We build network switches and need a sixteen-port cage for pluggable SFP+ modules, two rows of eight, complete with its connectors. It guides, latches and shields the modules and brings their lines to the main board. We use 50,000 a year.

1. **Modules:** to INF-8074i and SFF-8432. Port opening 14.0 x 8.95 mm, ±0.15. Module 13.55 x 8.55, 47.5 long behind its stop shoulder. Card 1.0 ±0.1 thick, 2.25 to 3.25 over the module's underside, 20 ways at 0.8 pitch. The latch post under the module is a triangle pointing inwards, 2.65 wide, 2.6 long and 0.65 high; its holding face is 2.5 behind the shoulder.
2. **Front panel:** opening 115.2 x 26.1, centred 12.9 over the board; 0.8 to 2.6 thick, its mid-plane 5 behind the cage's mouth. The cage must earth to it all round.
3. **Board:** 1.57 or thicker, front edge 7 behind the mouth. No solder. Our plated holes are 1.05 for shields and 0.46 for signals. You define the hole pattern.
4. **Depth:** 75 mm at most.
5. **Handling:** modules are swapped live from the front, without tools or disturbing neighbours, and release by their own bail or pull tab. At most 18 N to insert and 12.5 N to withdraw. A latched module holds a 90 N pull.
6. **Electrical:** 10 Gb/s a lane on 100 ohm pairs; 0.5 A on a 3.3 V supply contact; at most 35 milliohms at the point of contact.
7. **Life:** 250 matings, at -40 to +85 °C.
8. **Cooling:** up to 1.5 W a module, with air warming by 15 °C. No cooling hole over 3 mm across.
9. **Fire:** plastics to UL 94 V-0.
10. **Cost:** aim at 20 dollars each, complete.

---

## What the panel opening leaves for metal

Eight ports of 14.0 take 112 of the 115.2 opening. Nine single walls of 0.25 bring the body to 114.25 and leave 0.475 a side for earthing springs. Walls of 0.3 would leave only 0.25. The port pitch is therefore 14.25.

In height, the floor's underside stands 0.33 over the board. Two sheets of 0.25 and two ports of 8.95 leave 6.77 between the rows, in a body that ends 25.5 over the board.

The loads that matter are a 90 N pull on one latch, the press that seats every pin, and the bending of thin springs.

| Choice | Taken | Rejected, and why |
|---|---|---|
| Walls | shared dividers | separate boxes: 16 walls make 116 mm, wider than the opening |
| Rows | belly to belly, latches in the middle gap | all modules upright: the post pushes the lower latch 0.65 below its floor, into the gap of under 0.5 that the earthing springs need |
| Earthing | separate 0.08 spring strip | fingers cut from 0.25 sheet: if 3.1 long, about 1,070 MPa at a sink of 0.25, even in bronze |
| Connector | four moulded contact rows in one housing | 40 loose contacts: the top row's legs are 20 mm long with nothing to hold their pitch |

The lower modules go in upside down. That is the price of the middle gap, which also carries air.

## A latch that yields to 2 N and must hold 90 N

One folded U of 0.25 spring-temper phosphor bronze forms the upper port's floor and the lower port's roof. A tongue 6 wide is cut in each face, rooted 12 behind the mouth edge. It stands nearly 0.3 into the port, because a module can lie 0.4 away from it.

- **Release:** the stiffness at the lip is 3 x 110,000 x 0.0078 / 10.5³ = 2.2 N/mm, so clearing the post takes about 2 N.
- **Overtravel:** a fin folded in from the front stops both tongues. At the stop the stress is 1.5 x 110,000 x 0.25 x 1.38 / 10.5² = 520 MPa, against a yield of 690.
- **Pull:** beside the latch hole, 90 / (2.9 x 0.25) = 124 MPa. Eight keys pass it to the walls at 90 / (8 x 0.25 x 0.25) = 180 MPa of bearing, if they share it evenly. The walls' pins take it to the board.

The modules bring their own release, so there is no ejector spring.

## Twenty beams on a card that wanders

Each contact is 0.2 bronze. Its beam tapers from 0.6 to 0.3 and touches the card 4.4 from its root. A 1.0 card bends it 0.39. With an effective width of 0.52, the force is 3 x 110,000 x (0.52 x 0.2³ / 12) x 0.39 / 4.4³ = 0.52 N. The root sees 0.52 x 4.4 / (0.6 x 0.2² / 6) = 570 MPa.

The card slot closes from 1.3 to about 1.15 over its 6 mm depth. This centres the card and, once it is home and level, limits the bend to about 0.46, or 680 MPa. On its way in, or tilted, a card pushed hard to one side can bend them 0.50, or 740 MPa, just past the yield of 690. That stays open: the slot must close to 1.15 already at the crests, or the beams must change, with useful force left on a thin card; the set is to be tested.

## Four rows of tails inside the depth

The housing's face is 47.6 behind the mouth edge. Behind its 1.6 front wall stand four feet, each 3.4 long, ending at 62.8. In each row the tails step 0.5 forward and back. Tails in one step are then 1.6 apart, which leaves room for their 0.8 shoulders.

The contacts lie bare on one face between plastic bars, which raises the impedance of a pair towards 100 ohms.

## Pressing 373 pins home

The shield has 53 needle-eye pins, 1.2 wide for the 1.05 holes. The 320 signal tails are 0.56 wide for 0.46. I estimate 7 kN to seat a cage, still to be tested. Each housing takes about 600 N on two level lands under the roof, over its tails: 600 / (2 x 0.7 x 14.45) = 30 MPa. Two 2.5 posts locate it before the 1.9 tails reach the board.

## Earth round the mouth, air through the body

Two identical strips make the collar, so one die serves both. Of their 76 fingers, each presses with 3 x 110,000 x (2.7 x 0.08³ / 12) x 0.25 / 3.1³ = 0.3 N in a centred opening. At a sink of 0.35 they reach 480 MPa. The hem rounds the port's edge, closes flat on the wall and takes 0.08 from the opening.

Sixteen modules give off 24 W, which needs 24 / (1.2 x 1005 x 15) = 1.3 l/s. Holes of 2.0 and 2.2 pierce the roof, walls and rear. The middle channel passes a perforated baffle in each separator and continues through a duct in each housing.

## Materials and processes

At 50,000 cages and 16 million contacts a year, dies and moulds pay for themselves.

| Piece | Count | Material | Process and what it asks |
|---|---|---|---|
| Cover, bottom plate, rear cover | 1 each | nickel silver 0.25, nickel plated | progressive die; inside bends of 0.3, open corners |
| Divider | 7 | the same | blanked flat; tabs folded at assembly |
| Baffle | 8 | the same | blanked flat |
| Latch separator | 8 | phosphor bronze 0.25, nickel plated | progressive die; bends of two thicknesses or more; keys staked |
| Spring strip | 2 | phosphor bronze 0.08, nickel plated | progressive die; round slit ends |
| Housing | 8 | PPS-GF40, black | injection moulding; draft, two side slides |
| Wafer, four kinds | 32 | PPS-GF40, black | moulded round ten contacts; windows for the mould's combs |
| Contact, eight kinds | 320 | phosphor bronze 0.2; nickel, gold at the crest, tin on the tail | high-speed die; one thickness |

PPS-GF40 comes in V-0 grades and suits 85 °C. With no soldering, it need not survive reflow. The cost aim confines gold to the crests and keeps separators, housings and strips to one kind each. Nothing is bought in finished; strip, resin and plating are.

## Building from the inside out

1. Mould the wafers round their contacts. Push four into each housing, innermost first; the last snaps and shuts the others in.
2. Stack separators and dividers in turn, sliding a baffle into each separator from the side and staking keys as each divider goes on.
3. Slide the cover on from the rear and lower it; its walls spring over the outer keys, and all but the front ones are staked.
4. Snap on the bottom plate from below and the two strips from the front.
5. Slide in the connectors, snap on the rear cover, and fold all divider tabs.
6. Gauge the ports, latches and pins; test contact resistance and insulation.

## Check against the brief

| Target | Verdict |
|---|---|
| 16 ports, 14.0 x 8.95 ±0.15 | Only just at the mouth: 8.87 high at the hems and 13.92 wide in the outer columns, 0.07 over the lower limits; to be gauged. The hem closes flat on the wall, where it takes only its own 0.08; a rounder one, 0.16 in inside radius, would take 0.15 and leave nothing for tolerance. Whether the strip folds that tightly without cracking is to be tested. Only just further in, too: the wedge sets the staked key heads 0.2 into the middle gap, which clears the port by only 0.02. At 0.1 they would narrow the corners beside the gap to 13.70 over a height of 0.08; to be gauged there too |
| Panel opening, earth all round | Met if centred within 0.1; sink about 0.14 to 0.37, or 510 MPa at most |
| Board and holes, no solder | Fit met by size: 1.2 in 1.05 and 0.56 in 0.46, widest within 1.3 of the board's top. The model's pins and tails set the hole pattern, with 16 more holes of 1.55 for the posts; seating force and grip to be tested |
| Depth 75 | Met: 63.7 over hem and folded tabs |
| Live swap from the front | Room met: the latch hole can sink 1.0 below the port's floor, and the post needs 0.65; no tools, no neighbour moved. Whether the modules' bails and pull tabs push it that far is to be tested |
| Insert 18 N | To be tested. With a 1.0 card and friction of 0.3, the beams peak at about 13 N. The latch lip, sloped at 34 degrees, adds about 2 x tan(34 + 17) = 2.5 N; at 55 degrees it would add 6, and both together would miss. A 1.1 card brings the beams alone to about 15 N, and with the lip to 17.5 if both peak at once, which leaves little for the module's own friction; if it goes over 18, the beams' lead-in must be flatter |
| Withdraw 12.5 N | To be tested; about 4 N expected |
| Hold 90 N | To be tested; the stresses above leave out the bending of the narrow bridge in front of the latch hole, which has to be worked out first |
| 10 Gb/s, 100 ohms | To be tested |
| 35 milliohms; 0.5 A | To be tested. The longest conductor adds about 80 milliohms, or 0.04 V |
| 250 matings, -40 to +85 °C | To be tested |
| 24 W at 15 °C rise | To be tested with the host's fans |
| Holes up to 3 | Vents in the shell met, 2.2 at most; the housings' wider ducts lie inside it. Each separator's front is wider: the stop fin's window is 3.1 x 2.8 and the latch notches are 7.2 x 1.3, partly closed by the fin and the lips. So a metal baffle screens the channel behind the latches, and meets the limit there with eight holes of 2.5. The front itself still misses it: its openings must be closed to 3 or less, unless the buyer, still to be asked, lets the baffle count. The baffle's holes open 39 mm², against 31 at most in the front; their cost in air is to be tested with the host's fans |
| V-0 | Not shown yet: a rating holds only down to its listed thickness, and the ribs of the housing's comb are 0.3. A resin grade listed V-0 that thin must be chosen |
| 20 dollars | Not costed, nor are the baffles, and both are due before release; selective gold and repeated pieces serve it |

Other trade-offs: nothing seals against water, and the cage comes off its board only on the bench, with a tool that pushes the pins out from below.

design.py (build123d, millimetres) builds the pieces and their assembly, and ends with product, the parts list, where each made piece names the folder of its shop programs. Its other words: bodies: what moves as one, the first standing still; joins: how the copies of a body hold; order: each copy with the way it comes from, and how far; show: about six seconds of the product at work; stands: false if it is held, hung or bolted down; mounted: what a wall, door or bench holds; part_of: the larger machine; limbs: a latch, tab or flap that bends as part of its piece; yearly: how many are made in a year; spec: the ratings, loads, sizes and flows of such a product; tools: tool points with their payload.

FILE: design.py
"""Stacked 2x8 SFP+ press-fit cage with its connectors. x runs from the mouth to the rear; z = 0 is the host board unless a piece says otherwise."""
from math import ceil, radians, tan

from build123d import *


# Shell
T, BEND_R = 0.25, 0.3
STRIP_T = 0.08  # of the spring strip: thicker, its hem would crack and its short fingers take a set
COLUMNS, PITCH = 8, 14.25
DEPTH = 63.25
HEIGHT, STANDOFF = 25.5, STRIP_T + T  # over the board, on which the floor's front tabs lie
PORT_W, PORT_H = PITCH - T, 8.95  # SFP cage of INF-8074i, 14 x 8.95
HALF_W = (COLUMNS * PITCH + T) / 2
FLOOR, ROOF, MID = STANDOFF + T, HEIGHT - T, (STANDOFF + HEIGHT) / 2
BACK = DEPTH - T
COVER_L = BACK - BEND_R
COLUMN_Y = [(i - (COLUMNS - 1) / 2) * PITCH for i in range(COLUMNS)]
DIVIDER_Y = [y + PITCH / 2 for y in COLUMN_Y[:-1]]
PLAY, FIT, SNUG = 0.05, 0.15, 0.02  # clearance of stamped faces, of moulded ones, and a side of those that place contacts

# Vents
VENT_D, REAR_VENT_D, VENT_ROW = 2.0, 2.2, 3.2
OUTER_VENT_X = (15.8, 24.8, 33.7, 42.0, 51.3)
MIDDLE_VENT_X, REAR_VENT_X = (11.4, 20.4, 29.2, 37.8), (46.6, 54.8)
WALL_VENT_X, WALL_VENT_PITCH, WALL_VENT_UP, PORT_VENTS, GAP_VENTS = 16, 4.5, (9, 5.5), 7, 5
BACK_VENT_PITCH, BACK_VENTS = 4, (3, 4)  # in the rear cover, to a column

# Folded divider tabs: place, length, length of the slot
ROOF_TABS = ((11.3, 2.2, 2.8), (33.6, 3.3, 4.1), (51.2, 3.3, 4.1))
FLOOR_TABS = ROOF_TABS[:2]
REAR_TABS = [(MID + z, *ROOF_TABS[-1][1:]) for z in (-6, 6)]
TAB_SLOT_W, TAB_REACH, TAB_R, TAB_CORNER = 1.0, 0.85, T, 0.3
PEG_X = 4.5  # flush keys under the spring strips, which hold the dividers on pitch at the mouth

# Needle-eye pins for plated holes of 1.05
PIN_L, PIN_BELLY, PIN_LEG, PIN_TIP, PIN_EYE_R, PIN_SHOULDER = 2.6, 1.2, 0.35, 0.3, 0.1, 2.0
PIN_X = (16, 27, 44, 52, 60)

# Catches: a lance in the cover, a window in the piece that laps over it
LANCE, LANCE_RISE, LANCE_GAP = 1.5, 13, 0.02
WINDOW, WINDOW_RELIEF = 1.7, (0.4, 2.2)
CATCH_X, CATCH_PITCH, CATCHES = 60.0, 23.3, 5
SIDE_CATCH_Z = (MID - 5, MID + 5)
FLANGE_X, FLANGE_HALF, MITRE = 57.4, 56.35, 3.9
EAR_X, EAR_W, EAR_H, EAR_CATCH_Z = (20.5, 38.5), 5, 5.2, 3.4

# Spring strip
HEM_R, HEM_ANGLE, HEM_L, HEM_HALF, SKIRT_DROP = T / 2, 180, 0.9, 56.5, 1  # the hem closes flat on the wall, and takes only its own thickness from a port
SIDE_HEM_Z, SIDE_HEM_HALF = 7.8, 4.1
MOUTH_X = -HEM_R - STRIP_T  # the hem's front, where a module's shoulder stops
STRIP_L, SKIRT_X, SKIRT_Y = 9.7, 13.1, (51.7, 48.8)
FINGER_W, SLIT, FINGERS, FINGER_R, FINGER_CORNER = 2.7, 0.4, 4, 0.6, 0.4
FINGER_LINE = ((2.0, 0), (2.4, 0), (3.8, 0.45), (5.1, 0.65), (6.0, 0.5))
FINGER_WINDOW_X = 6.8
FINGER_SWING = 6.5
SIDE_FINGERS, SIDE_FINGER_Z, STRIP_CATCH_X = 3, 6.5, 10.8
FINGER_PITCH, FINGER_X = FINGER_W + SLIT, FINGER_LINE[0][0]
FINGER_GROUPS = {FINGERS: [Pos(0, y, HEIGHT - MID) for y in COLUMN_Y],
                 SIDE_FINGERS: [Location((0, s * HALF_W, SIDE_FINGER_Z), (-s * 90, 0, 0)) for s in (-1, 1)]}

# Separator
SEPARATOR_H, SEPARATOR_R = ROOF - FLOOR - 2 * PORT_H, 0.5
KEY_X, KEY_L, KEY_REACH, KEY_SLIT_W = (4, 8, 15, 18.5, 22, 25.5, 29, 32.5), 2.5, 0.65, 0.35
KEYS = [(x, (-1) ** i, x > SKIRT_X) for i, x in enumerate(KEY_X)]  # place, side, staked: those under the spring strip end flush
STAKE_H, STAKE_IN, STAKE_ROOM = 0.15, 0.2, 0.7  # a key's head, set toward the channel by a wedge and so clear of the port, and the room for that
STAKE_W = T * (KEY_REACH - T) * (KEY_L - (KEY_REACH + T) / 2) / (STAKE_H * (KEY_L - T))  # of the metal that stood out of the wall
LATCH_W, LATCH_ROOT, LATCH_SLIT, LATCH_NOTCH = 6, 12, 0.6, 1.3
LATCH_BEND_X, LATCH_SET = 9.5, 2  # degrees: the tongue stands 0.3 into the port, and follows the module's belly
LIP_X, LIP_L, LIP_DROP = MOUTH_X + 1.75, 1.1, 0.75  # a slope of 34 degrees: a steeper one would make modules hard to insert
LATCH_HOLE_X, LATCH_HOLE_W, LATCH_HOLE_L = MOUTH_X + 2.35, 3.1, (1, 4.2)  # for the SFP latch post, 2.65 x 2.6, 2.5 behind the module's stop
LATCH_SWING = 7.5  # degrees: the hole sinks to 1.0 under the port's floor, clear of a post of 0.65, and the lip is at its stop
STOP_L, STOP_H, STOP_R, STOP_SLIT = 2.0, 2.2, 0.8, 0.3  # a tab folded in from the front stops both lips before their tongues take a set
SEPARATOR_VENT_X, SEPARATOR_VENT = 19, (2.2, 2.0)
FRONT_VENTS, FRONT_VENT_D, FRONT_VENT_PITCH = 2, 1.6, 11
BAFFLE_X, BAFFLE_TAB, BAFFLE_VENT_D, BAFFLE_VENT_PITCH, BAFFLE_VENTS = 34.6, 3, 2.5, 3, (4, 2)  # behind the last key, clear of the latches' pull

# Connector housing, to the SFP 20-way card edge connector of INF-8074i
NOSE_X, NOSE_L, NOSE_W, NOSE_TOP = 38.4, 9.2, 11.2, 5.4 - T  # the top stands 5.4 over the underside of a port's floor
PORT_L = NOSE_X + NOSE_L  # the housing's face is the second stop for a module, 47.5 long
SLOT_W, SLOT_H, SLOT_L, LEAD_IN = 9.4, 1.3, 6, 0.3
SLOT_UP = 2.8  # its middle over a port's floor, for the SFP card, 2.25 to 3.25 over the module's underside
NOSE_H = 2 * (NOSE_TOP - SLOT_UP)
SLOT_TAPER = 0.75  # degrees: the slot closes to 1.15 at the card's edge, and so centres it
SLOT_Z = (MID - SEPARATOR_H / 2 - SLOT_UP, MID + SEPARATOR_H / 2 + SLOT_UP)
DRAFT, WALL, FRONT_WALL, NOSE_WALL, CORNER_R = 0.5, 1.1, 1.6, 1.4, 0.3
SLOPE = tan(radians(DRAFT))
HOUSING_W, HOUSING_END = PORT_W - FIT, BACK - FIT
PARTING_X, INSIDE_X = PORT_L + FRONT_WALL / 2, PORT_L + FRONT_WALL
COMB_L, GROOVE_W, GROOVE_H, CHAMBER_W = 1.0, 0.5, 1.4, 8.4  # a groove for each beam's tip; ribs this thin fill no further
RAIL_W, TONGUE_L, DUCT = 1.1, 3, (9.4, 4.6)
LAND_W = 0.7  # a level strip on the drafted top, over each side wall
POST_D, POST_L, POST_PITCH = 1.5, 2.5, 9.6  # for holes of 1.55, which they fill before the tails touch the board

# Contacts and wafers, their rows counted from the board up
ROWS, WAYS, CONTACT_PITCH, ROW_OFFSET = 4, 10, 0.8, 0.2
CONTACT_T, CONTACT_W, CONTACT_R = 0.2, 0.35, 0.8
ROOT_X, BEAM_FLAT, BEAM_L, CREST_H = 45.8, 0.5, 4.6, 0.74  # a card of 1.0 bends each beam 0.39, at 0.5 N
FLARE_L, FLARE_H = 0.8, 0.55  # the lead-in: its tip rests level with the slot's wall, and stays clear of the groove's floor
ROOT_W, CREST_W = 0.6, 0.3
TAIL_L, TAIL_BELLY, TAIL_LEG, TAIL_TIP, TAIL_EYE_R = 1.9, 0.56, 0.165, 0.12, 0.02  # for plated holes of 0.46
TAIL_SHOULDER, TAIL_SHOULDER_H, STAGGER, JOG_Z = 0.8, 1.4, 1.0, (2.9, 1.8)
ARM_H, HEAD_H, WAFER_W, WAFER_UP, FOOT_L, FOOT_H = 1.8, 1.5, 9.3, 0.5, 3.4, 3.4
BAR_L, BAR_PITCH = 0.9, 3.4  # between the bars the contacts lie bare, which makes a pair 100 ohms
LUG_H, LUG_SPAN, BARB_H = 1.5, 13.5, 0.3
HEAD_L, LUG_L, LUG_Z = INSIDE_X - ROOT_X, (FOOT_L + ARM_H) / 2, FOOT_H - LUG_H
ROW_SIDE = (-1, 1, -1, 1)
ROW_Z = [SLOT_Z[row // 2] + ROW_SIDE[row] * ARM_H / 2 for row in range(ROWS)]
LEG_X = [HEAD_L + (row + 0.5) * FOOT_L for row in range(ROWS)]
LEVELS = ("A", "B", "C", "D")
TAILS = ("near", "far")

LOW = (Align.CENTER, Align.MIN)
FRONT = (Align.MIN, Align.CENTER)


def bent_section(points, thickness, radius):
    """The section of a bent sheet, from its middle line."""
    with BuildSketch() as section:
        with BuildLine():
            FilletPolyline(*points, radius=radius + thickness / 2)
        trace(line_width=thickness)
    return section.sketch


def needle_eye(length, belly, leg, tip, eye_r, shoulder, shoulder_h):
    """A press-fit pin that hangs from its shoulder, which stands on the board. Where the eye ends, the pin is narrower than its hole."""
    top, bottom = -0.3 * length, -0.5 * length
    half = [(shoulder / 2, shoulder_h), (shoulder / 2, 0), (leg, 0), (belly / 2, top), (belly / 2, bottom), (tip / 2, -length)]
    eye = [(belly / 2 - leg, top), (belly / 2 - leg, bottom)]
    eye_end = bottom - (length + bottom) * (belly - 2 * leg) / (belly - tip)
    with BuildSketch() as pin:
        Polygon(*[(-x, y) for x, y in half], *half[::-1], align=None)
        with BuildSketch(mode=Mode.SUBTRACT) as hole:
            Polygon((0, 0), *[(-x, y) for x, y in eye], (0, eye_end), *eye[::-1], align=None)
            fillet(hole.vertices().group_by(Axis.X)[1], eye_r)
    return pin.sketch


def cage_pin():
    return needle_eye(PIN_L, PIN_BELLY, PIN_LEG, PIN_TIP, PIN_EYE_R, PIN_SHOULDER, FLOOR)


def wall_openings():
    """Vents, and slits for the separators' keys, the same in dividers and side walls."""
    with BuildSketch() as openings:
        vents = [(i, s * WALL_VENT_UP[i % 2]) for i in range(PORT_VENTS) for s in (-1, 1)] + [(i, 0) for i in range(GAP_VENTS)]
        with Locations([(WALL_VENT_X + i * WALL_VENT_PITCH, MID + z) for i, z in vents]):
            Circle(VENT_D / 2)
        with Locations([(x, MID + s * (SEPARATOR_H - T) / 2) for x, _, _ in KEYS for s in (-1, 1)]):
            Rectangle(KEY_L + 2 * PLAY, KEY_SLIT_W)
    return openings.sketch


def tab_slots(tabs):
    with BuildSketch() as slots:
        for place, _, length in tabs:
            with Locations([(place, y) for y in DIVIDER_Y]):
                SlotOverall(length, TAB_SLOT_W)
    return slots.sketch


def peg_slits():
    with BuildSketch() as slits:
        with Locations([(PEG_X, y) for y in DIVIDER_Y]):
            Rectangle(KEY_L + 2 * PLAY, KEY_SLIT_W)
    return slits.sketch


def lance_planes():
    """Where the cover's lances stand: on its outer face, x from a lance's root to its free edge."""
    planes = [Plane((CATCH_X, (i - CATCHES // 2) * CATCH_PITCH, HEIGHT), (-1, 0, 0), (0, 0, 1)) for i in range(CATCHES)]
    for s in (-1, 1):
        planes += [Plane((CATCH_X, s * HALF_W, z), (-1, 0, 0), (0, s, 0)) for z in SIDE_CATCH_Z]
        planes += [Plane((STRIP_CATCH_X, s * HALF_W, MID + k * SIDE_FINGER_Z), (1, 0, 0), (0, s, 0)) for k in (-1, 1)]
        planes += [Plane((x, s * HALF_W, EAR_CATCH_Z), (0, 0, 1), (0, s, 0)) for x in EAR_X]
    return planes


def make_cover():
    wall_y, top_z = HALF_W - T / 2, HEIGHT - T / 2
    with BuildPart() as lance:
        with Locations(Location((-LANCE / 2, 0, -T / 2), (0, -LANCE_RISE, 0))):
            Box(LANCE, LANCE, T, align=(Align.MIN, Align.CENTER, Align.CENTER))
    with BuildPart() as cover:
        with BuildSketch(Plane.YZ):
            add(bent_section([(-wall_y, STANDOFF), (-wall_y, top_z), (wall_y, top_z), (wall_y, STANDOFF)], T, BEND_R))
        extrude(amount=COVER_L)
        with BuildSketch(Plane.XZ.offset(wall_y), Plane.XZ.offset(-wall_y)):
            with Locations([(x, 0) for x in PIN_X]):
                add(cage_pin())
        extrude(amount=T / 2, both=True)
        # Side walls: openings, and room for the spring strip's corner and the bottom plate's ears
        with BuildSketch(Plane.XZ):
            add(wall_openings())
            Rectangle(2 * (SKIRT_X + T), STANDOFF + BEND_R, align=LOW)
            with Locations([(x, 0) for x in EAR_X]):
                Rectangle(EAR_W + 2 * PLAY, FLOOR + BEND_R, align=LOW)
        extrude(amount=HALF_W, both=True, mode=Mode.SUBTRACT)
        # Roof: vents and slots
        with BuildSketch(Plane.XY.offset(ROOF)):
            with Locations([(0, y) for y in COLUMN_Y]):
                with Locations([(x, s * VENT_ROW) for x in OUTER_VENT_X for s in (-1, 1)] + [(x, 0) for x in MIDDLE_VENT_X]):
                    Circle(VENT_D / 2)
                with Locations([(x, 0) for x in REAR_VENT_X]):
                    Circle(REAR_VENT_D / 2)
            add([tab_slots(ROOF_TABS), peg_slits()])
        extrude(amount=T, mode=Mode.SUBTRACT)
        with Locations(lance_planes()):
            with Locations((LANCE_GAP, 0)):
                Box(LANCE, LANCE + 2 * LANCE_GAP, 2 * T, mode=Mode.SUBTRACT)
            add(lance.part)
    return cover.part


def divider_tab(length, grip, folded):
    """A tab that stands on a divider's edge and passes through sheets of thickness grip."""
    section = bent_section([(0, -T), (0, grip + T / 2), (-TAB_REACH, grip + T / 2)], T, TAB_R)
    with BuildPart() as tab:
        with BuildSketch(Plane.YZ):
            if folded:
                add(section)
            else:
                Rectangle(T, section.area / T - T, align=LOW)
        extrude(amount=length / 2, both=True)
        across, out = (Axis.Z, -Axis.Y) if folded else (Axis.Y, Axis.Z)
        fillet(tab.edges().filter_by(across).group_by(out)[-1], TAB_CORNER)
    return tab.part


def make_divider(folded=True):
    with BuildPart() as divider:
        with BuildSketch(Plane.XZ):
            with Locations((0, MID)):
                Rectangle(BACK, ROOF - FLOOR, align=FRONT)
            with Locations([(x, 0) for x in PIN_X]):
                add(cage_pin())
            with Locations((0, FLOOR), (0, ROOF)):  # room for the hems
                Rectangle(2 * (HEM_L + T), 2 * (2 * HEM_R + STRIP_T - T + PLAY), mode=Mode.SUBTRACT)
            with Locations((PEG_X, MID)):
                Rectangle(KEY_L, HEIGHT - STANDOFF)
            add(wall_openings(), mode=Mode.SUBTRACT)
        extrude(amount=T / 2, both=True)
        for tabs, z, turn in ((ROOF_TABS, ROOF, 0), (FLOOR_TABS, FLOOR, 180)):
            for x, length, _ in tabs:
                with Locations(Location((x, 0, z), (0, turn, 0))):
                    add(divider_tab(length, T + STRIP_T if x < SKIRT_X else T, folded))
        for z, length, _ in REAR_TABS:
            with Locations(Location((BACK, 0, z), (0, 90, 0))):
                add(divider_tab(length, T, folded))
    return divider.part


def make_latch_separator(staked=True):
    # Floor of the upper port and roof of the lower one, with both latches, about its middle
    top, edge, front = (SEPARATOR_H - T) / 2, PORT_W / 2, MOUTH_X + T / 2
    lip_z = top + (LATCH_BEND_X - LIP_X) * tan(radians(LATCH_SET))
    with BuildPart() as separator:
        with BuildSketch(Plane.XZ):
            add(bent_section([(front, 0), (front, top), (NOSE_X, top)], T, SEPARATOR_R))
        extrude(amount=edge, both=True)
        # Latch tongue with its lead-in lip
        with BuildSketch(Plane.XY.offset(SEPARATOR_H / 2)):
            Rectangle(2 * LATCH_ROOT, LATCH_W + 2 * LATCH_SLIT)
            with Locations([(LATCH_ROOT, s * (LATCH_W + LATCH_SLIT) / 2) for s in (-1, 1)]):
                Circle(LATCH_SLIT / 2)
        extrude(amount=-LATCH_NOTCH, mode=Mode.SUBTRACT)
        with BuildSketch(Plane.XZ):
            add(bent_section([(LIP_X - LIP_L, lip_z - LIP_DROP), (LIP_X, lip_z), (LATCH_BEND_X, top), (LATCH_ROOT, top)], T, SEPARATOR_R))
        extrude(amount=LATCH_W / 2, both=True)
        # Keys: the square flank takes a module's pull, and the cover's walls ride up the sloping one
        for x, side, headed in KEYS:
            reach = KEY_REACH if headed and not staked else T
            with BuildSketch(Plane.XY.offset(top)), Locations((x - KEY_L / 2, side * edge)):
                Polygon(*[(0, 0), (KEY_L, 0), (KEY_L - reach, side * reach), (0, side * reach)][::side], align=None)
            extrude(amount=T / 2, both=True)
            if headed and staked:
                with Locations((x - T / 2, side * (edge + T + STAKE_H / 2), top - STAKE_IN)):
                    Box(KEY_L - T, STAKE_H, STAKE_W)
        # Latch hole, vent, and notches for the neighbours' keys
        with BuildSketch(Plane.XY.offset(top)) as holes:
            with Locations((LATCH_HOLE_X, 0)):
                flank = [(0, LATCH_HOLE_W / 2), (LATCH_HOLE_L[0], LATCH_HOLE_W / 2)]
                Polygon(*[(x, -y) for x, y in flank], (LATCH_HOLE_L[1], 0), *flank[::-1], align=None)
            fillet(holes.vertices(), T)
            with Locations((SEPARATOR_VENT_X, 0)):
                RectangleRounded(*SEPARATOR_VENT, T)
            with Locations((BAFFLE_X, edge)):  # a slot for the baffle's tab, open to the side
                RectangleRounded(KEY_SLIT_W, 2 * (BAFFLE_TAB + PLAY), T / 2)
            with Locations([(x, -side * edge) for x, side, headed in KEYS if headed]):
                RectangleRounded(KEY_L + 2 * T, 2 * STAKE_ROOM, T)
        extrude(amount=2 * T, both=True, mode=Mode.SUBTRACT)
        mirror(about=Plane.XY)
        with BuildSketch(Plane.YZ.offset(MOUTH_X)):
            with GridLocations(FRONT_VENT_PITCH, 0, FRONT_VENTS, 1):
                Circle(FRONT_VENT_D / 2)
            with Locations((-STOP_R - T, 0)):
                RectangleRounded(STOP_R + STOP_L + STOP_SLIT, STOP_H + 2 * STOP_SLIT, STOP_SLIT / 2, align=FRONT)
        extrude(amount=T, mode=Mode.SUBTRACT)
        with BuildSketch():
            add(bent_section([(front, -STOP_R - T), (front, 0), (front + STOP_L, 0)], T, STOP_R))
        extrude(amount=STOP_H / 2, both=True)
    return separator.part


def make_baffle():
    # A screen across a separator's channel, about its middle; its tabs end just under the ports' floors
    with BuildPart() as baffle:
        with BuildSketch(Plane.YZ.offset(BAFFLE_X - T / 2)):
            Rectangle(PORT_W - 2 * PLAY, SEPARATOR_H - 2 * T)
            with Locations((PORT_W / 2 - PLAY, 0)):
                Rectangle(BAFFLE_TAB - PLAY, SEPARATOR_H - 2 * PLAY, align=(Align.MAX, Align.CENTER))
            with GridLocations(BAFFLE_VENT_PITCH, BAFFLE_VENT_PITCH, *BAFFLE_VENTS):
                Circle(BAFFLE_VENT_D / 2, mode=Mode.SUBTRACT)
        extrude(amount=T)
    return baffle.part


def make_bottom_plate():
    # Floor of the lower ports, open at the rear for the connectors
    ear_y, z = HALF_W + T / 2, STANDOFF + T / 2
    with BuildPart() as plate:
        with BuildSketch(Plane.YZ):
            add(bent_section([(-ear_y, EAR_H), (-ear_y, z), (ear_y, z), (ear_y, EAR_H)], T, BEND_R))
        extrude(amount=PORT_L)
        with BuildSketch():  # the plate lies between the side walls, and only its ears pass under them
            Rectangle(PORT_L, 2 * (HALF_W - T - PLAY), align=FRONT)
            with Locations([(x, s * (HALF_W - T)) for x in EAR_X for s in (-1, 1)]):
                RectangleRounded(EAR_W + 4 * T, 4 * T, T / 2, mode=Mode.SUBTRACT)
            with Locations([(x, 0) for x in EAR_X]):
                Rectangle(EAR_W, 2 * (HALF_W + 2 * T))
            add([tab_slots(FLOOR_TABS), peg_slits()], mode=Mode.SUBTRACT)
            with Locations([(x, y) for x in PIN_X if x < PORT_L for y in DIVIDER_Y]):
                SlotOverall(PIN_SHOULDER + 2 * T, KEY_SLIT_W, mode=Mode.SUBTRACT)
        extrude(amount=EAR_H, mode=Mode.INTERSECT)
        with Locations([(x, 0, EAR_CATCH_Z) for x in EAR_X]):
            Box(WINDOW, 2 * (HALF_W + T), WINDOW, mode=Mode.SUBTRACT)
    return plate.part

def rear_flange(half):
    """A mitred flange in the rear cover's frame: x as in the product, z = 0 the face that it laps over."""
    with BuildPart() as flange:
        with BuildSketch(Plane.XZ):
            add(bent_section([(BACK + T / 2, -2 * BEND_R), (BACK + T / 2, T / 2), (FLANGE_X, T / 2)], T, BEND_R))
        extrude(amount=half, both=True)
        with BuildSketch():
            Polygon((FLANGE_X, half - MITRE), (COVER_L, half), (FLANGE_X, half), align=None)
            mirror(about=Plane.XZ)
        extrude(amount=T, mode=Mode.SUBTRACT)
    return flange.part


def make_rear_cover():
    with BuildPart() as rear:
        with BuildSketch(Plane.YZ.offset(BACK)):
            with Locations((0, STANDOFF)):
                Rectangle(2 * (HALF_W - BEND_R), HEIGHT - BEND_R - STANDOFF, align=LOW)
            with Locations([(y, 0) for y in COLUMN_Y]):
                add(cage_pin())
            add(tab_slots(REAR_TABS), rotation=90, mode=Mode.SUBTRACT)
            with Locations([(y, MID) for y in COLUMN_Y]), GridLocations(BACK_VENT_PITCH, BACK_VENT_PITCH, *BACK_VENTS):
                Circle(VENT_D / 2, mode=Mode.SUBTRACT)
        extrude(amount=T)
        with Locations((0, 0, HEIGHT)):
            add(rear_flange(FLANGE_HALF))
        with Locations([Location((0, s * HALF_W, MID), (-s * 90, 0, 0)) for s in (-1, 1)]):
            add(rear_flange(HEIGHT - MID - (HALF_W - FLANGE_HALF)))
        with BuildSketch(*[p for p in lance_planes() if p.origin.X > FLANGE_X]):
            Rectangle(WINDOW, WINDOW)
            with Locations(((WINDOW - WINDOW_RELIEF[0]) / 2, 0)):
                SlotOverall(WINDOW_RELIEF[1], WINDOW_RELIEF[0], rotation=90)
        extrude(amount=T, mode=Mode.SUBTRACT)
    return rear.part

def make_spring_strip():
    """Half of the collar round the mouth; z = 0 is the middle of the mouth."""
    top, side = HEIGHT - MID, HALF_W + STRIP_T / 2
    with BuildPart() as finger:
        with BuildSketch(Plane.XZ):
            add(bent_section([(x, z + STRIP_T / 2) for x, z in FINGER_LINE], STRIP_T, FINGER_R))
        extrude(amount=FINGER_W / 2, both=True)
        fillet(finger.edges().filter_by(Plane.XZ).group_by(Axis.X)[-1], FINGER_CORNER)
    with BuildSketch() as hem:
        with BuildLine():
            curl = JernArc((0, STRIP_T / 2), (-1, 0), HEM_R + STRIP_T / 2, HEM_ANGLE)
            PolarLine(curl @ 1, HEM_L, direction=curl % 1)
        trace(line_width=STRIP_T)
    with BuildPart() as strip:
        with BuildSketch(Plane.YZ):
            add(bent_section([(-side, PLAY), (-side, top + STRIP_T / 2), (side, top + STRIP_T / 2), (side, PLAY)], STRIP_T, BEND_R))
        extrude(amount=SKIRT_X)
        # Skirt, with open slots for the front tabs
        with BuildSketch(Plane.XY.offset(top + STRIP_T)):
            Polygon((STRIP_L, SKIRT_Y[0]), (SKIRT_X, SKIRT_Y[1]), (SKIRT_X, 2 * HALF_W), (STRIP_L, 2 * HALF_W), align=None)
            mirror(about=Plane.XZ)
            with Locations([(SKIRT_X, y) for y in DIVIDER_Y]):
                SlotOverall(2 * (SKIRT_X - ROOF_TABS[0][0]) + ROOF_TABS[0][2], TAB_SLOT_W)
        extrude(amount=-2 * (STRIP_T + BEND_R), mode=Mode.SUBTRACT)
        with BuildSketch(Plane.XZ):  # tapered side skirts with their catch windows
            Polygon((STRIP_L, top), (STRIP_L, top - SKIRT_DROP), (SKIRT_X, top - SKIRT_DROP - MITRE), (SKIRT_X, top), align=None)
            with Locations((STRIP_CATCH_X, SIDE_FINGER_Z)):
                Rectangle(WINDOW, WINDOW)
        extrude(amount=2 * HALF_W, both=True, mode=Mode.SUBTRACT)
        # Hems over the edges of the mouth
        hems = [(Pos(0, 0, top), HEM_HALF), *[(Location((0, s * HALF_W, SIDE_HEM_Z), (-s * 90, 0, 0)), SIDE_HEM_HALF) for s in (-1, 1)]]
        for place, half in hems:
            with BuildSketch(place * Plane.XZ.location):
                add(hem.sketch)
            extrude(amount=half, both=True)
        # Fingers
        for count, places in FINGER_GROUPS.items():
            with BuildSketch(*places):
                with Locations((FINGER_X, 0)):
                    Rectangle(FINGER_WINDOW_X - FINGER_X, count * FINGER_PITCH + SLIT, align=FRONT)
                    with GridLocations(0, FINGER_PITCH, 1, count + 1):
                        Circle(SLIT / 2)
            extrude(amount=STRIP_T, mode=Mode.SUBTRACT)
            with Locations(places), GridLocations(0, FINGER_PITCH, 1, count):
                add(finger.part)
    return strip.part


def card_slot():
    with BuildPart() as slot:
        with BuildSketch(Plane.YZ.offset(NOSE_X)):
            Rectangle(SLOT_W + tan(radians(SLOT_TAPER)) * SLOT_L, SLOT_H)
        extrude(amount=SLOT_L, taper=SLOT_TAPER)
    return slot.part


def contact_room():
    """What is hollow behind a card slot: a pocket for two wafers' heads, a chamber, and the comb's twenty grooves."""
    comb_x = NOSE_X + NOSE_WALL + COMB_L
    roof = HEAD_H - SLOPE * (ROOT_X - comb_x)
    with BuildPart() as room:
        with BuildSketch(Plane.YZ.offset(ROOT_X - PLAY)):
            Rectangle(WAFER_W + 2 * SNUG, 2 * (HEAD_H + SNUG))
        extrude(amount=HEAD_L + PLAY, taper=-DRAFT)
        with BuildSketch(Plane.YZ.offset(ROOT_X)):
            RectangleRounded(CHAMBER_W, 2 * HEAD_H, CORNER_R)
        extrude(amount=comb_x - ROOT_X, taper=DRAFT)
        chamber_end = room.faces().sort_by(Axis.X)[0]
        with BuildSketch(Plane.YZ.offset(comb_x)):
            with Locations([(y, ROW_SIDE[row] * (roof - GROOVE_H / 2)) for row in (0, 1) for tail in (0, 1) for y in contact_y(row, tail)]):
                Rectangle(GROOVE_W, GROOVE_H)
            add(Plane.YZ.offset(comb_x).to_local_coords(chamber_end), mode=Mode.INTERSECT)  # the outer grooves follow its corners
        extrude(amount=-COMB_L)
    return room.part


def lug_track():
    """The slot in each side wall of the hood, for the wafers' lugs. The strip under it springs down, and catches the last wafer's barb."""
    last = INSIDE_X + (ROWS - 1) * FOOT_L
    with BuildSketch() as track:
        with Locations((INSIDE_X, LUG_Z + LUG_H / 2)):
            Rectangle(HOUSING_END - INSIDE_X, LUG_H + 2 * SNUG, align=FRONT)
        with Locations((last, LUG_Z)):
            Rectangle(LUG_L + SNUG, 2 * (BARB_H + SNUG), align=FRONT)
        with Locations((HOUSING_END, LUG_Z + LUG_H / 2)):
            Trapezoid(LUG_H + 2 * LEAD_IN, LEAD_IN, 45, rotation=90, align=LOW)
    return track.sketch


def make_connector_housing():
    # Two noses on a hood that is open to the rear and to the board
    rail_y = (HOUSING_W - RAIL_W) / 2
    with BuildPart() as nose:
        with BuildSketch(Plane.YZ.offset(PORT_L)):
            RectangleRounded(NOSE_W + 2 * SLOPE * NOSE_L, NOSE_H, 2 * CORNER_R)
        extrude(amount=-NOSE_L, taper=DRAFT)
        add(card_slot(), mode=Mode.SUBTRACT)
        chamfer(nose.faces().sort_by(Axis.X)[0].edges(), LEAD_IN)
    with BuildPart() as housing:
        with BuildSketch(Plane.YZ.offset(PARTING_X)) as body:
            Rectangle(HOUSING_W, ROOF, align=LOW)
            chamfer(body.vertices().group_by(Axis.Y)[-1], BEND_R)  # clear of the cover's bends
        extrude(amount=HOUSING_END - PARTING_X, taper=DRAFT)
        extrude(body.sketch, amount=PORT_L - PARTING_X)
        with BuildSketch(Plane.YZ.offset(INSIDE_X)):
            Rectangle(HOUSING_W - 2 * WALL, 2 * (ROOF - WALL))
        extrude(amount=BACK - INSIDE_X, taper=-DRAFT, mode=Mode.SUBTRACT)
        fillet([e for e in housing.edges(Select.LAST) if e.center().Z > MID and e.center().X < HOUSING_END - PLAY], CORNER_R)
        with BuildSketch(Plane.XZ):
            add(lug_track())
        extrude(amount=HOUSING_W, both=True, mode=Mode.SUBTRACT)
        # Two lands take the seating press from the roof, over all four rows of tails
        with Locations([(PARTING_X, s * (HOUSING_W / 2 - WALL + LAND_W / 2), ROOF) for s in (-1, 1)]):
            Box(HOUSING_END - PARTING_X, LAND_W, WALL / 2, align=(Align.MIN, Align.CENTER, Align.MAX))
        # The air of the separator's channel goes on through a duct, past the wafers and out of the rear cover
        with BuildSketch(Plane.YZ.offset(PORT_L)), Locations((0, MID)):
            RectangleRounded(*DUCT, 2 * CORNER_R)
        extrude(amount=FRONT_WALL, mode=Mode.SUBTRACT)
        # Rails whose tongues reach into the separator
        with BuildSketch(Plane.YZ.offset(PORT_L)), Locations((-rail_y, MID), (rail_y, MID)):
            Rectangle(RAIL_W, SEPARATOR_H)
        extrude(amount=-NOSE_L, taper=DRAFT)
        with Locations((NOSE_X - TONGUE_L / 2, -rail_y, MID), (NOSE_X - TONGUE_L / 2, rail_y, MID)):
            Box(TONGUE_L, RAIL_W - 2 * SLOPE * NOSE_L, SEPARATOR_H - 2 * T - FIT)
        with Locations([(0, 0, z) for z in SLOT_Z]):
            add(nose.part)
            add(contact_room(), mode=Mode.SUBTRACT)
        with Locations([(PARTING_X, s * POST_PITCH / 2, -POST_L / 2) for s in (-1, 1)]):
            Cylinder(POST_D / 2, POST_L)
        chamfer(housing.edges().group_by(Axis.Z)[0], LEAD_IN)
    return housing.part


def contact_line(row, tail):
    """The middle line of a contact from its tip to its tail's shoulder, about the root of its beam.
    A row runs in one plane down to the foot, where its tails step forward and back alike: all ten are equally long."""
    leg, board = LEG_X[row], -ROW_Z[row]
    x = leg + (tail - 0.5) * STAGGER
    return [(-BEAM_L - FLARE_L, ROW_SIDE[row] * (FLARE_H - CREST_H)), (-BEAM_L, -ROW_SIDE[row] * CREST_H), (-BEAM_FLAT, 0), (leg, 0),
            (leg, board + JOG_Z[0]), (x, board + JOG_Z[1]), (x, board + TAIL_SHOULDER_H)]


def make_contact(row, tail):
    # A beam of row 0 to 3, with the near (0) or far (1) of the staggered tails
    line = contact_line(row, tail)
    with BuildPart() as contact:
        with BuildSketch(Plane.XZ):
            add(bent_section(line, CONTACT_T, CONTACT_R))
        extrude(amount=ROOT_W / 2, both=True)
        with BuildSketch():  # the beam tapers, and so bends evenly
            flank = [(-DEPTH, CREST_W), (-BEAM_L, CREST_W), (0, ROOT_W), (BEAM_FLAT, ROOT_W), (2 * BEAM_FLAT, CONTACT_W), (DEPTH, CONTACT_W)]
            Polygon(*[(x, -w / 2) for x, w in flank], *[(x, w / 2) for x, w in flank[::-1]], align=None)
        extrude(amount=HEIGHT, both=True, mode=Mode.INTERSECT)
        with BuildSketch(Plane.YZ.offset(line[-1][0])), Locations((0, -ROW_Z[row])):
            add(needle_eye(TAIL_L, TAIL_BELLY, TAIL_LEG, TAIL_TIP, TAIL_EYE_R, TAIL_SHOULDER, TAIL_SHOULDER_H))
        extrude(amount=CONTACT_T / 2, both=True)
    return contact.part


def contact_y(row, tail):
    """Where a row's near or far contacts lie across the slot."""
    return [(i - (WAYS - 1) / 2) * CONTACT_PITCH + ROW_SIDE[row] * ROW_OFFSET for i in range(tail, WAYS, 2)]


def lead_frame(row):
    contacts = [make_contact(row, tail) for tail in (0, 1)]
    return [Pos(0, y) * contacts[tail] for tail in (0, 1) for y in contact_y(row, tail)]


def leg_front(row, z):
    """The drafted front face of a wafer's leg, z over the board. Its foot bears on the foot before it, the first on the housing."""
    return LEG_X[row] - FOOT_L / 2 + SLOPE * (ROW_Z[0] - ARM_H / 2 - z), z - ROW_Z[row]


def windows(length):
    """A row of windows along x, about its middle, in which the mould's combs hold the contacts."""
    count = ceil((length + BAR_L) / BAR_PITCH)
    pitch = (length + BAR_L) / count
    with BuildSketch() as row:
        with GridLocations(pitch, 0, count, 1), Locations((0, -CONTACT_T / 2)):
            Rectangle(pitch - BAR_L, ARM_H, align=LOW)
    return row.sketch


def make_wafer(row):
    # Moulded round a row of ten contacts, about the roots of their beams
    leg, board, skin = LEG_X[row], -ROW_Z[row], ARM_H / 2
    toe, heel = leg - FOOT_L / 2, leg + FOOT_L / 2
    foot = [leg_front(row, WAFER_UP), (toe + LUG_L, board + WAFER_UP), (toe + LUG_L, board + FOOT_H), leg_front(row, FOOT_H)]
    with BuildPart() as wafer:
        # Head, arm and leg
        with BuildSketch(Plane.XZ) as side:
            Polygon((0, skin), (0, -skin), leg_front(row, ROW_Z[row] - skin), foot[0], (heel, board + WAFER_UP), (heel, board + FOOT_H),
                    (leg + skin, board + FOOT_H), (leg + skin, skin), align=None)
            if row:
                fillet(side.vertices().sort_by_distance((toe, -skin, 0))[0], CORNER_R)
            # The head is lower on its outer side, where the nose's wall lies
            step = [(0, HEAD_H - skin), (HEAD_L, HEAD_H - skin), (HEAD_L + (LEAD_IN if row else 0), skin), (0, skin)]
            Polygon(*[(x, ROW_SIDE[row] * z) for x, z in step][::ROW_SIDE[row]], align=None, mode=Mode.SUBTRACT)
            with Locations(((HEAD_L + leg - skin) / 2, 0)):
                add(windows(leg - skin - HEAD_L), mode=Mode.SUBTRACT)
            with Locations(Location((leg, (board + FOOT_H - skin) / 2), -90)):
                add(windows(ROW_Z[row] - FOOT_H - skin), mode=Mode.SUBTRACT)
        extrude(amount=WAFER_W / 2, both=True)
        chamfer(wafer.faces().sort_by(Axis.X)[0].edges(), LEAD_IN)
        # The foot fills the hood's width; its lugs run in the tracks, and take the seating force
        with BuildSketch(Plane.XZ):
            Polygon(*foot, align=None)
        extrude(amount=HOUSING_W / 2 - WALL + SLOPE * row * FOOT_L - SNUG, both=True)
        with BuildSketch(Plane.XZ):
            barb = [(toe + 2 * BARB_H, board + LUG_Z - BARB_H), (toe + LUG_L, board + LUG_Z - BARB_H)]
            Polygon(leg_front(row, LUG_Z), *(barb if row == ROWS - 1 else [(toe + LUG_L, board + LUG_Z)]), *foot[2:], align=None)
        extrude(amount=LUG_SPAN / 2, both=True)
        add(lead_frame(row), mode=Mode.SUBTRACT)
    return wafer.part


BOARD = Pos(0, 0, PIN_L)
COLUMN_PLACES = [BOARD * Pos(0, y) for y in COLUMN_Y]
STRIP_PLACES = [BOARD * Location((0, 0, MID), (turn, 0, 0)) for turn in (0, 180)]


def wafer_places(row):
    return [column * Pos(ROOT_X, 0, ROW_Z[row]) for column in COLUMN_PLACES]


def contact_places(row, tail):
    return [place * Pos(0, y) for place in wafer_places(row) for y in contact_y(row, tail)]


def placed(part, places):
    return [place * part for place in places]


if __name__ == "__main__":
    assembly = Compound(children=[
        BOARD * make_cover(),  # Cover-1
        BOARD * make_bottom_plate(),  # Bottom plate-1
        BOARD * make_rear_cover(),  # Rear cover-1
        *placed(make_divider(), [BOARD * Pos(0, y) for y in DIVIDER_Y]),  # Divider
        *placed(make_latch_separator(), [column * Pos(0, 0, MID) for column in COLUMN_PLACES]),  # Latch separator
        *placed(make_baffle(), [column * Pos(0, 0, MID) for column in COLUMN_PLACES]),  # Baffle
        *placed(make_spring_strip(), STRIP_PLACES),  # Spring strip
        *placed(make_connector_housing(), COLUMN_PLACES),  # Connector housing
        *placed(make_wafer(0), wafer_places(0)),  # Wafer A
        *placed(make_wafer(1), wafer_places(1)),  # Wafer B
        *placed(make_wafer(2), wafer_places(2)),  # Wafer C
        *placed(make_wafer(3), wafer_places(3)),  # Wafer D
        *placed(make_contact(0, 0), contact_places(0, 0)),  # Contact A near
        *placed(make_contact(0, 1), contact_places(0, 1)),  # Contact A far
        *placed(make_contact(1, 0), contact_places(1, 0)),  # Contact B near
        *placed(make_contact(1, 1), contact_places(1, 1)),  # Contact B far
        *placed(make_contact(2, 0), contact_places(2, 0)),  # Contact C near
        *placed(make_contact(2, 1), contact_places(2, 1)),  # Contact C far
        *placed(make_contact(3, 0), contact_places(3, 0)),  # Contact D near
        *placed(make_contact(3, 1), contact_places(3, 1)),  # Contact D far
    ])


def copies(name, count):
    return [f"{name}-{i + 1}" for i in range(count)]


def wafer_contacts(level, column):
    return [f"Contact {level} {tail}-{column * WAYS // 2 + i + 1}" for tail in TAILS for i in range(WAYS // 2)]


def piece(name, material, finish, **more):
    return {name: {"folder": name.lower().replace(" ", "_"), "material": material, "finish": finish, **more}}


def limb(name, copy, place, root, length, width, reach, swing):
    """A tongue that runs along x from root, a place in its piece, and bends toward that place's -z."""
    corners = [(root * Pos(x, s * width / 2, s * reach)).position for x, s in ((0, -1), (length, 1))]
    hinge = (place * root).y_axis
    return {"name": name, "of": copy, "box": [list(map(min, *corners)), list(map(max, *corners))],
            "at": hinge.position, "axis": hinge.direction, "range": [0, swing]}


DIVIDERS, SEPARATORS, STRIPS = copies("Divider", COLUMNS - 1), copies("Latch separator", COLUMNS), copies("Spring strip", 2)
HOUSINGS = copies("Connector housing", COLUMNS)
BAFFLES = copies("Baffle", COLUMNS)
STACK = [*[name for trio in zip(BAFFLES, DIVIDERS, SEPARATORS[1:]) for name in trio], BAFFLES[-1]]
LATCHES = [limb(f"{level} latch {i + 1}", name, COLUMN_PLACES[i] * Pos(0, 0, MID), Rot(turn, 0, 180) * Pos(-LATCH_ROOT, 0, (SEPARATOR_H - T) / 2),
                LATCH_ROOT, LATCH_W + LATCH_SLIT, LATCH_NOTCH - T, LATCH_SWING)
           for level, turn in (("upper", 0), ("lower", 180)) for i, name in enumerate(SEPARATORS)]
FINGER_LIMBS = [limb(f"{level} {'face' if count == FINGERS else 'side'} fingers {i + 1}", name, place, group * Pos(FINGER_X, 0, STRIP_T / 2),
                     FINGER_WINDOW_X - FINGER_X - SLIT, count * FINGER_PITCH, 1, FINGER_SWING)
                for level, name, place in zip(("upper", "lower"), STRIPS, STRIP_PLACES)
                for count, groups in FINGER_GROUPS.items() for i, group in enumerate(groups)]
PLASTIC = "PPS-GF40"
BRONZE = "phosphor bronze"  # C5210 in spring temper, yield 690 MPa

product = {
    "name": "Stacked 2x8 SFP+ press-fit cage",
    "yearly": 50000,
    "part_of": "network switch",
    "stands": False,
    "mounted": ["Cover-1", "Rear cover-1", *DIVIDERS],  # by their pins; the host board also grips every contact's tail
    "pieces": {
        **piece("Cover", "nickel silver", "nickel"),
        **piece("Bottom plate", "nickel silver", "nickel"),
        **piece("Rear cover", "nickel silver", "nickel"),
        **piece("Divider", "nickel silver", "nickel", set=True),
        **piece("Latch separator", BRONZE, "nickel", set=True),
        **piece("Baffle", "nickel silver", "nickel"),
        **piece("Spring strip", BRONZE, "nickel", flexible=True),
        **piece("Connector housing", PLASTIC, "black plastic"),
        **{k: v for level in LEVELS for k, v in piece(f"Wafer {level}", PLASTIC, "black plastic").items()},
        **{k: v for level in LEVELS for tail in TAILS for k, v in piece(f"Contact {level} {tail}", BRONZE, "gold", flexible=True).items()},
    },
    "bodies": {"cage": ["Cover-1"]},
    "joins": [
        # The dividers' tabs are folded over, not upset, and the front ones clamp the spring strips' skirts too
        *[[divider, sheet, "stake"] for divider in DIVIDERS for sheet in ("Cover-1", "Bottom plate-1", "Rear cover-1")],
        *[[name, "Cover-1", "snap"] for name in ("Bottom plate-1", "Rear cover-1", *STRIPS)],
        *[[name, divider, "stake"] for i, divider in enumerate(DIVIDERS) for name in SEPARATORS[i:i + 2]],
        # The side walls ride up the outer keys and spring shut over them; then these are staked too
        *[[name, "Cover-1", join] for name in (SEPARATORS[0], SEPARATORS[-1]) for join in ("snap", "stake")],
        *[[wafer, housing, "snap"] for wafer, housing in zip(copies("Wafer D", COLUMNS), HOUSINGS)],  # and it shuts the other three in
        *[[f"Wafer {level}-{i + 1}", contact, "overmould"] for level in LEVELS for i in range(COLUMNS) for contact in wafer_contacts(level, i)],
    ],
    "limbs": LATCHES + FINGER_LIMBS,
    "order": [
        # A wafer isn't put on but moulded round its ten contacts, and each connector is built and slid in by itself
        *[{"group": f"row {level}", "steps": [*[{"put": copies(f"Contact {level} {tail}", COLUMNS * WAYS // 2), "from": [0, 0, 1], "travel": 30} for tail in TAILS],
                                              {"put": copies(f"Wafer {level}", COLUMNS), "from": [0, 0, 1], "travel": 30}]} for level in LEVELS],
        {"group": "connectors", "steps": [{"put": HOUSINGS}, *[{"put": [f"@row {level}"], "from": [1, 0, 0], "travel": 25} for level in LEVELS]]},
        {"put": SEPARATORS[:1]},
        *[{"put": [name], "from": [0, 1, 0], "travel": 15} for name in STACK],  # each baffle slides into its separator; each divider is staked as it goes on, through the open ports
        {"put": ["Cover-1"], "path": [[0, 0, 1.5], [65, 0, 0]]},  # from the rear, just over the roof tabs, then down
        {"put": ["Bottom plate-1"], "from": [0, 0, -1], "travel": 10},
        *[{"put": [name], "from": [-1, 0, 0], "travel": 15} for name in STRIPS],
        {"put": ["@connectors"], "from": [1, 0, 0], "travel": 65},
        {"put": ["Rear cover-1"], "from": [1, 0, 0], "travel": 8},  # all the dividers' tabs are folded after this
    ],

    "show": [
        {"move": {group["name"]: FINGER_SWING for group in FINGER_LIMBS}, "seconds": 1},
        *[{"move": {latch["name"]: angle for latch in row}, "seconds": 1} for row in (LATCHES[:COLUMNS], LATCHES[COLUMNS:]) for angle in (LATCH_SWING, 0)],
        {"move": {group["name"]: 0 for group in FINGER_LIMBS}, "seconds": 1},
    ],
    "spec": {
        "size": [63.7, 115.7, 28.8],  # over hem, tabs, fingers and pins
        "mates": [["Cover-1", "SFP cage"]],
        "swap": {"pull": [0, 0, 1], "grip": "Cover-1", "tools": True},  # on the bench, where a tool pushes pins and tails out from below; in the rack only the modules are swapped
        "volts": 3.3,
        "amps": {f"Contact {level} {tail}-3": 0.5 for level in "AD" for tail in TAILS},  # the supply pins, 15 and 16
        "loads": [{"on": SEPARATORS[3], "newtons": 90, "way": [-1, 0, 0], "at": [LATCH_HOLE_X, COLUMN_Y[3], PIN_L + MID + (SEPARATOR_H - T) / 2]}],  # a pull on a latched module
    },
}
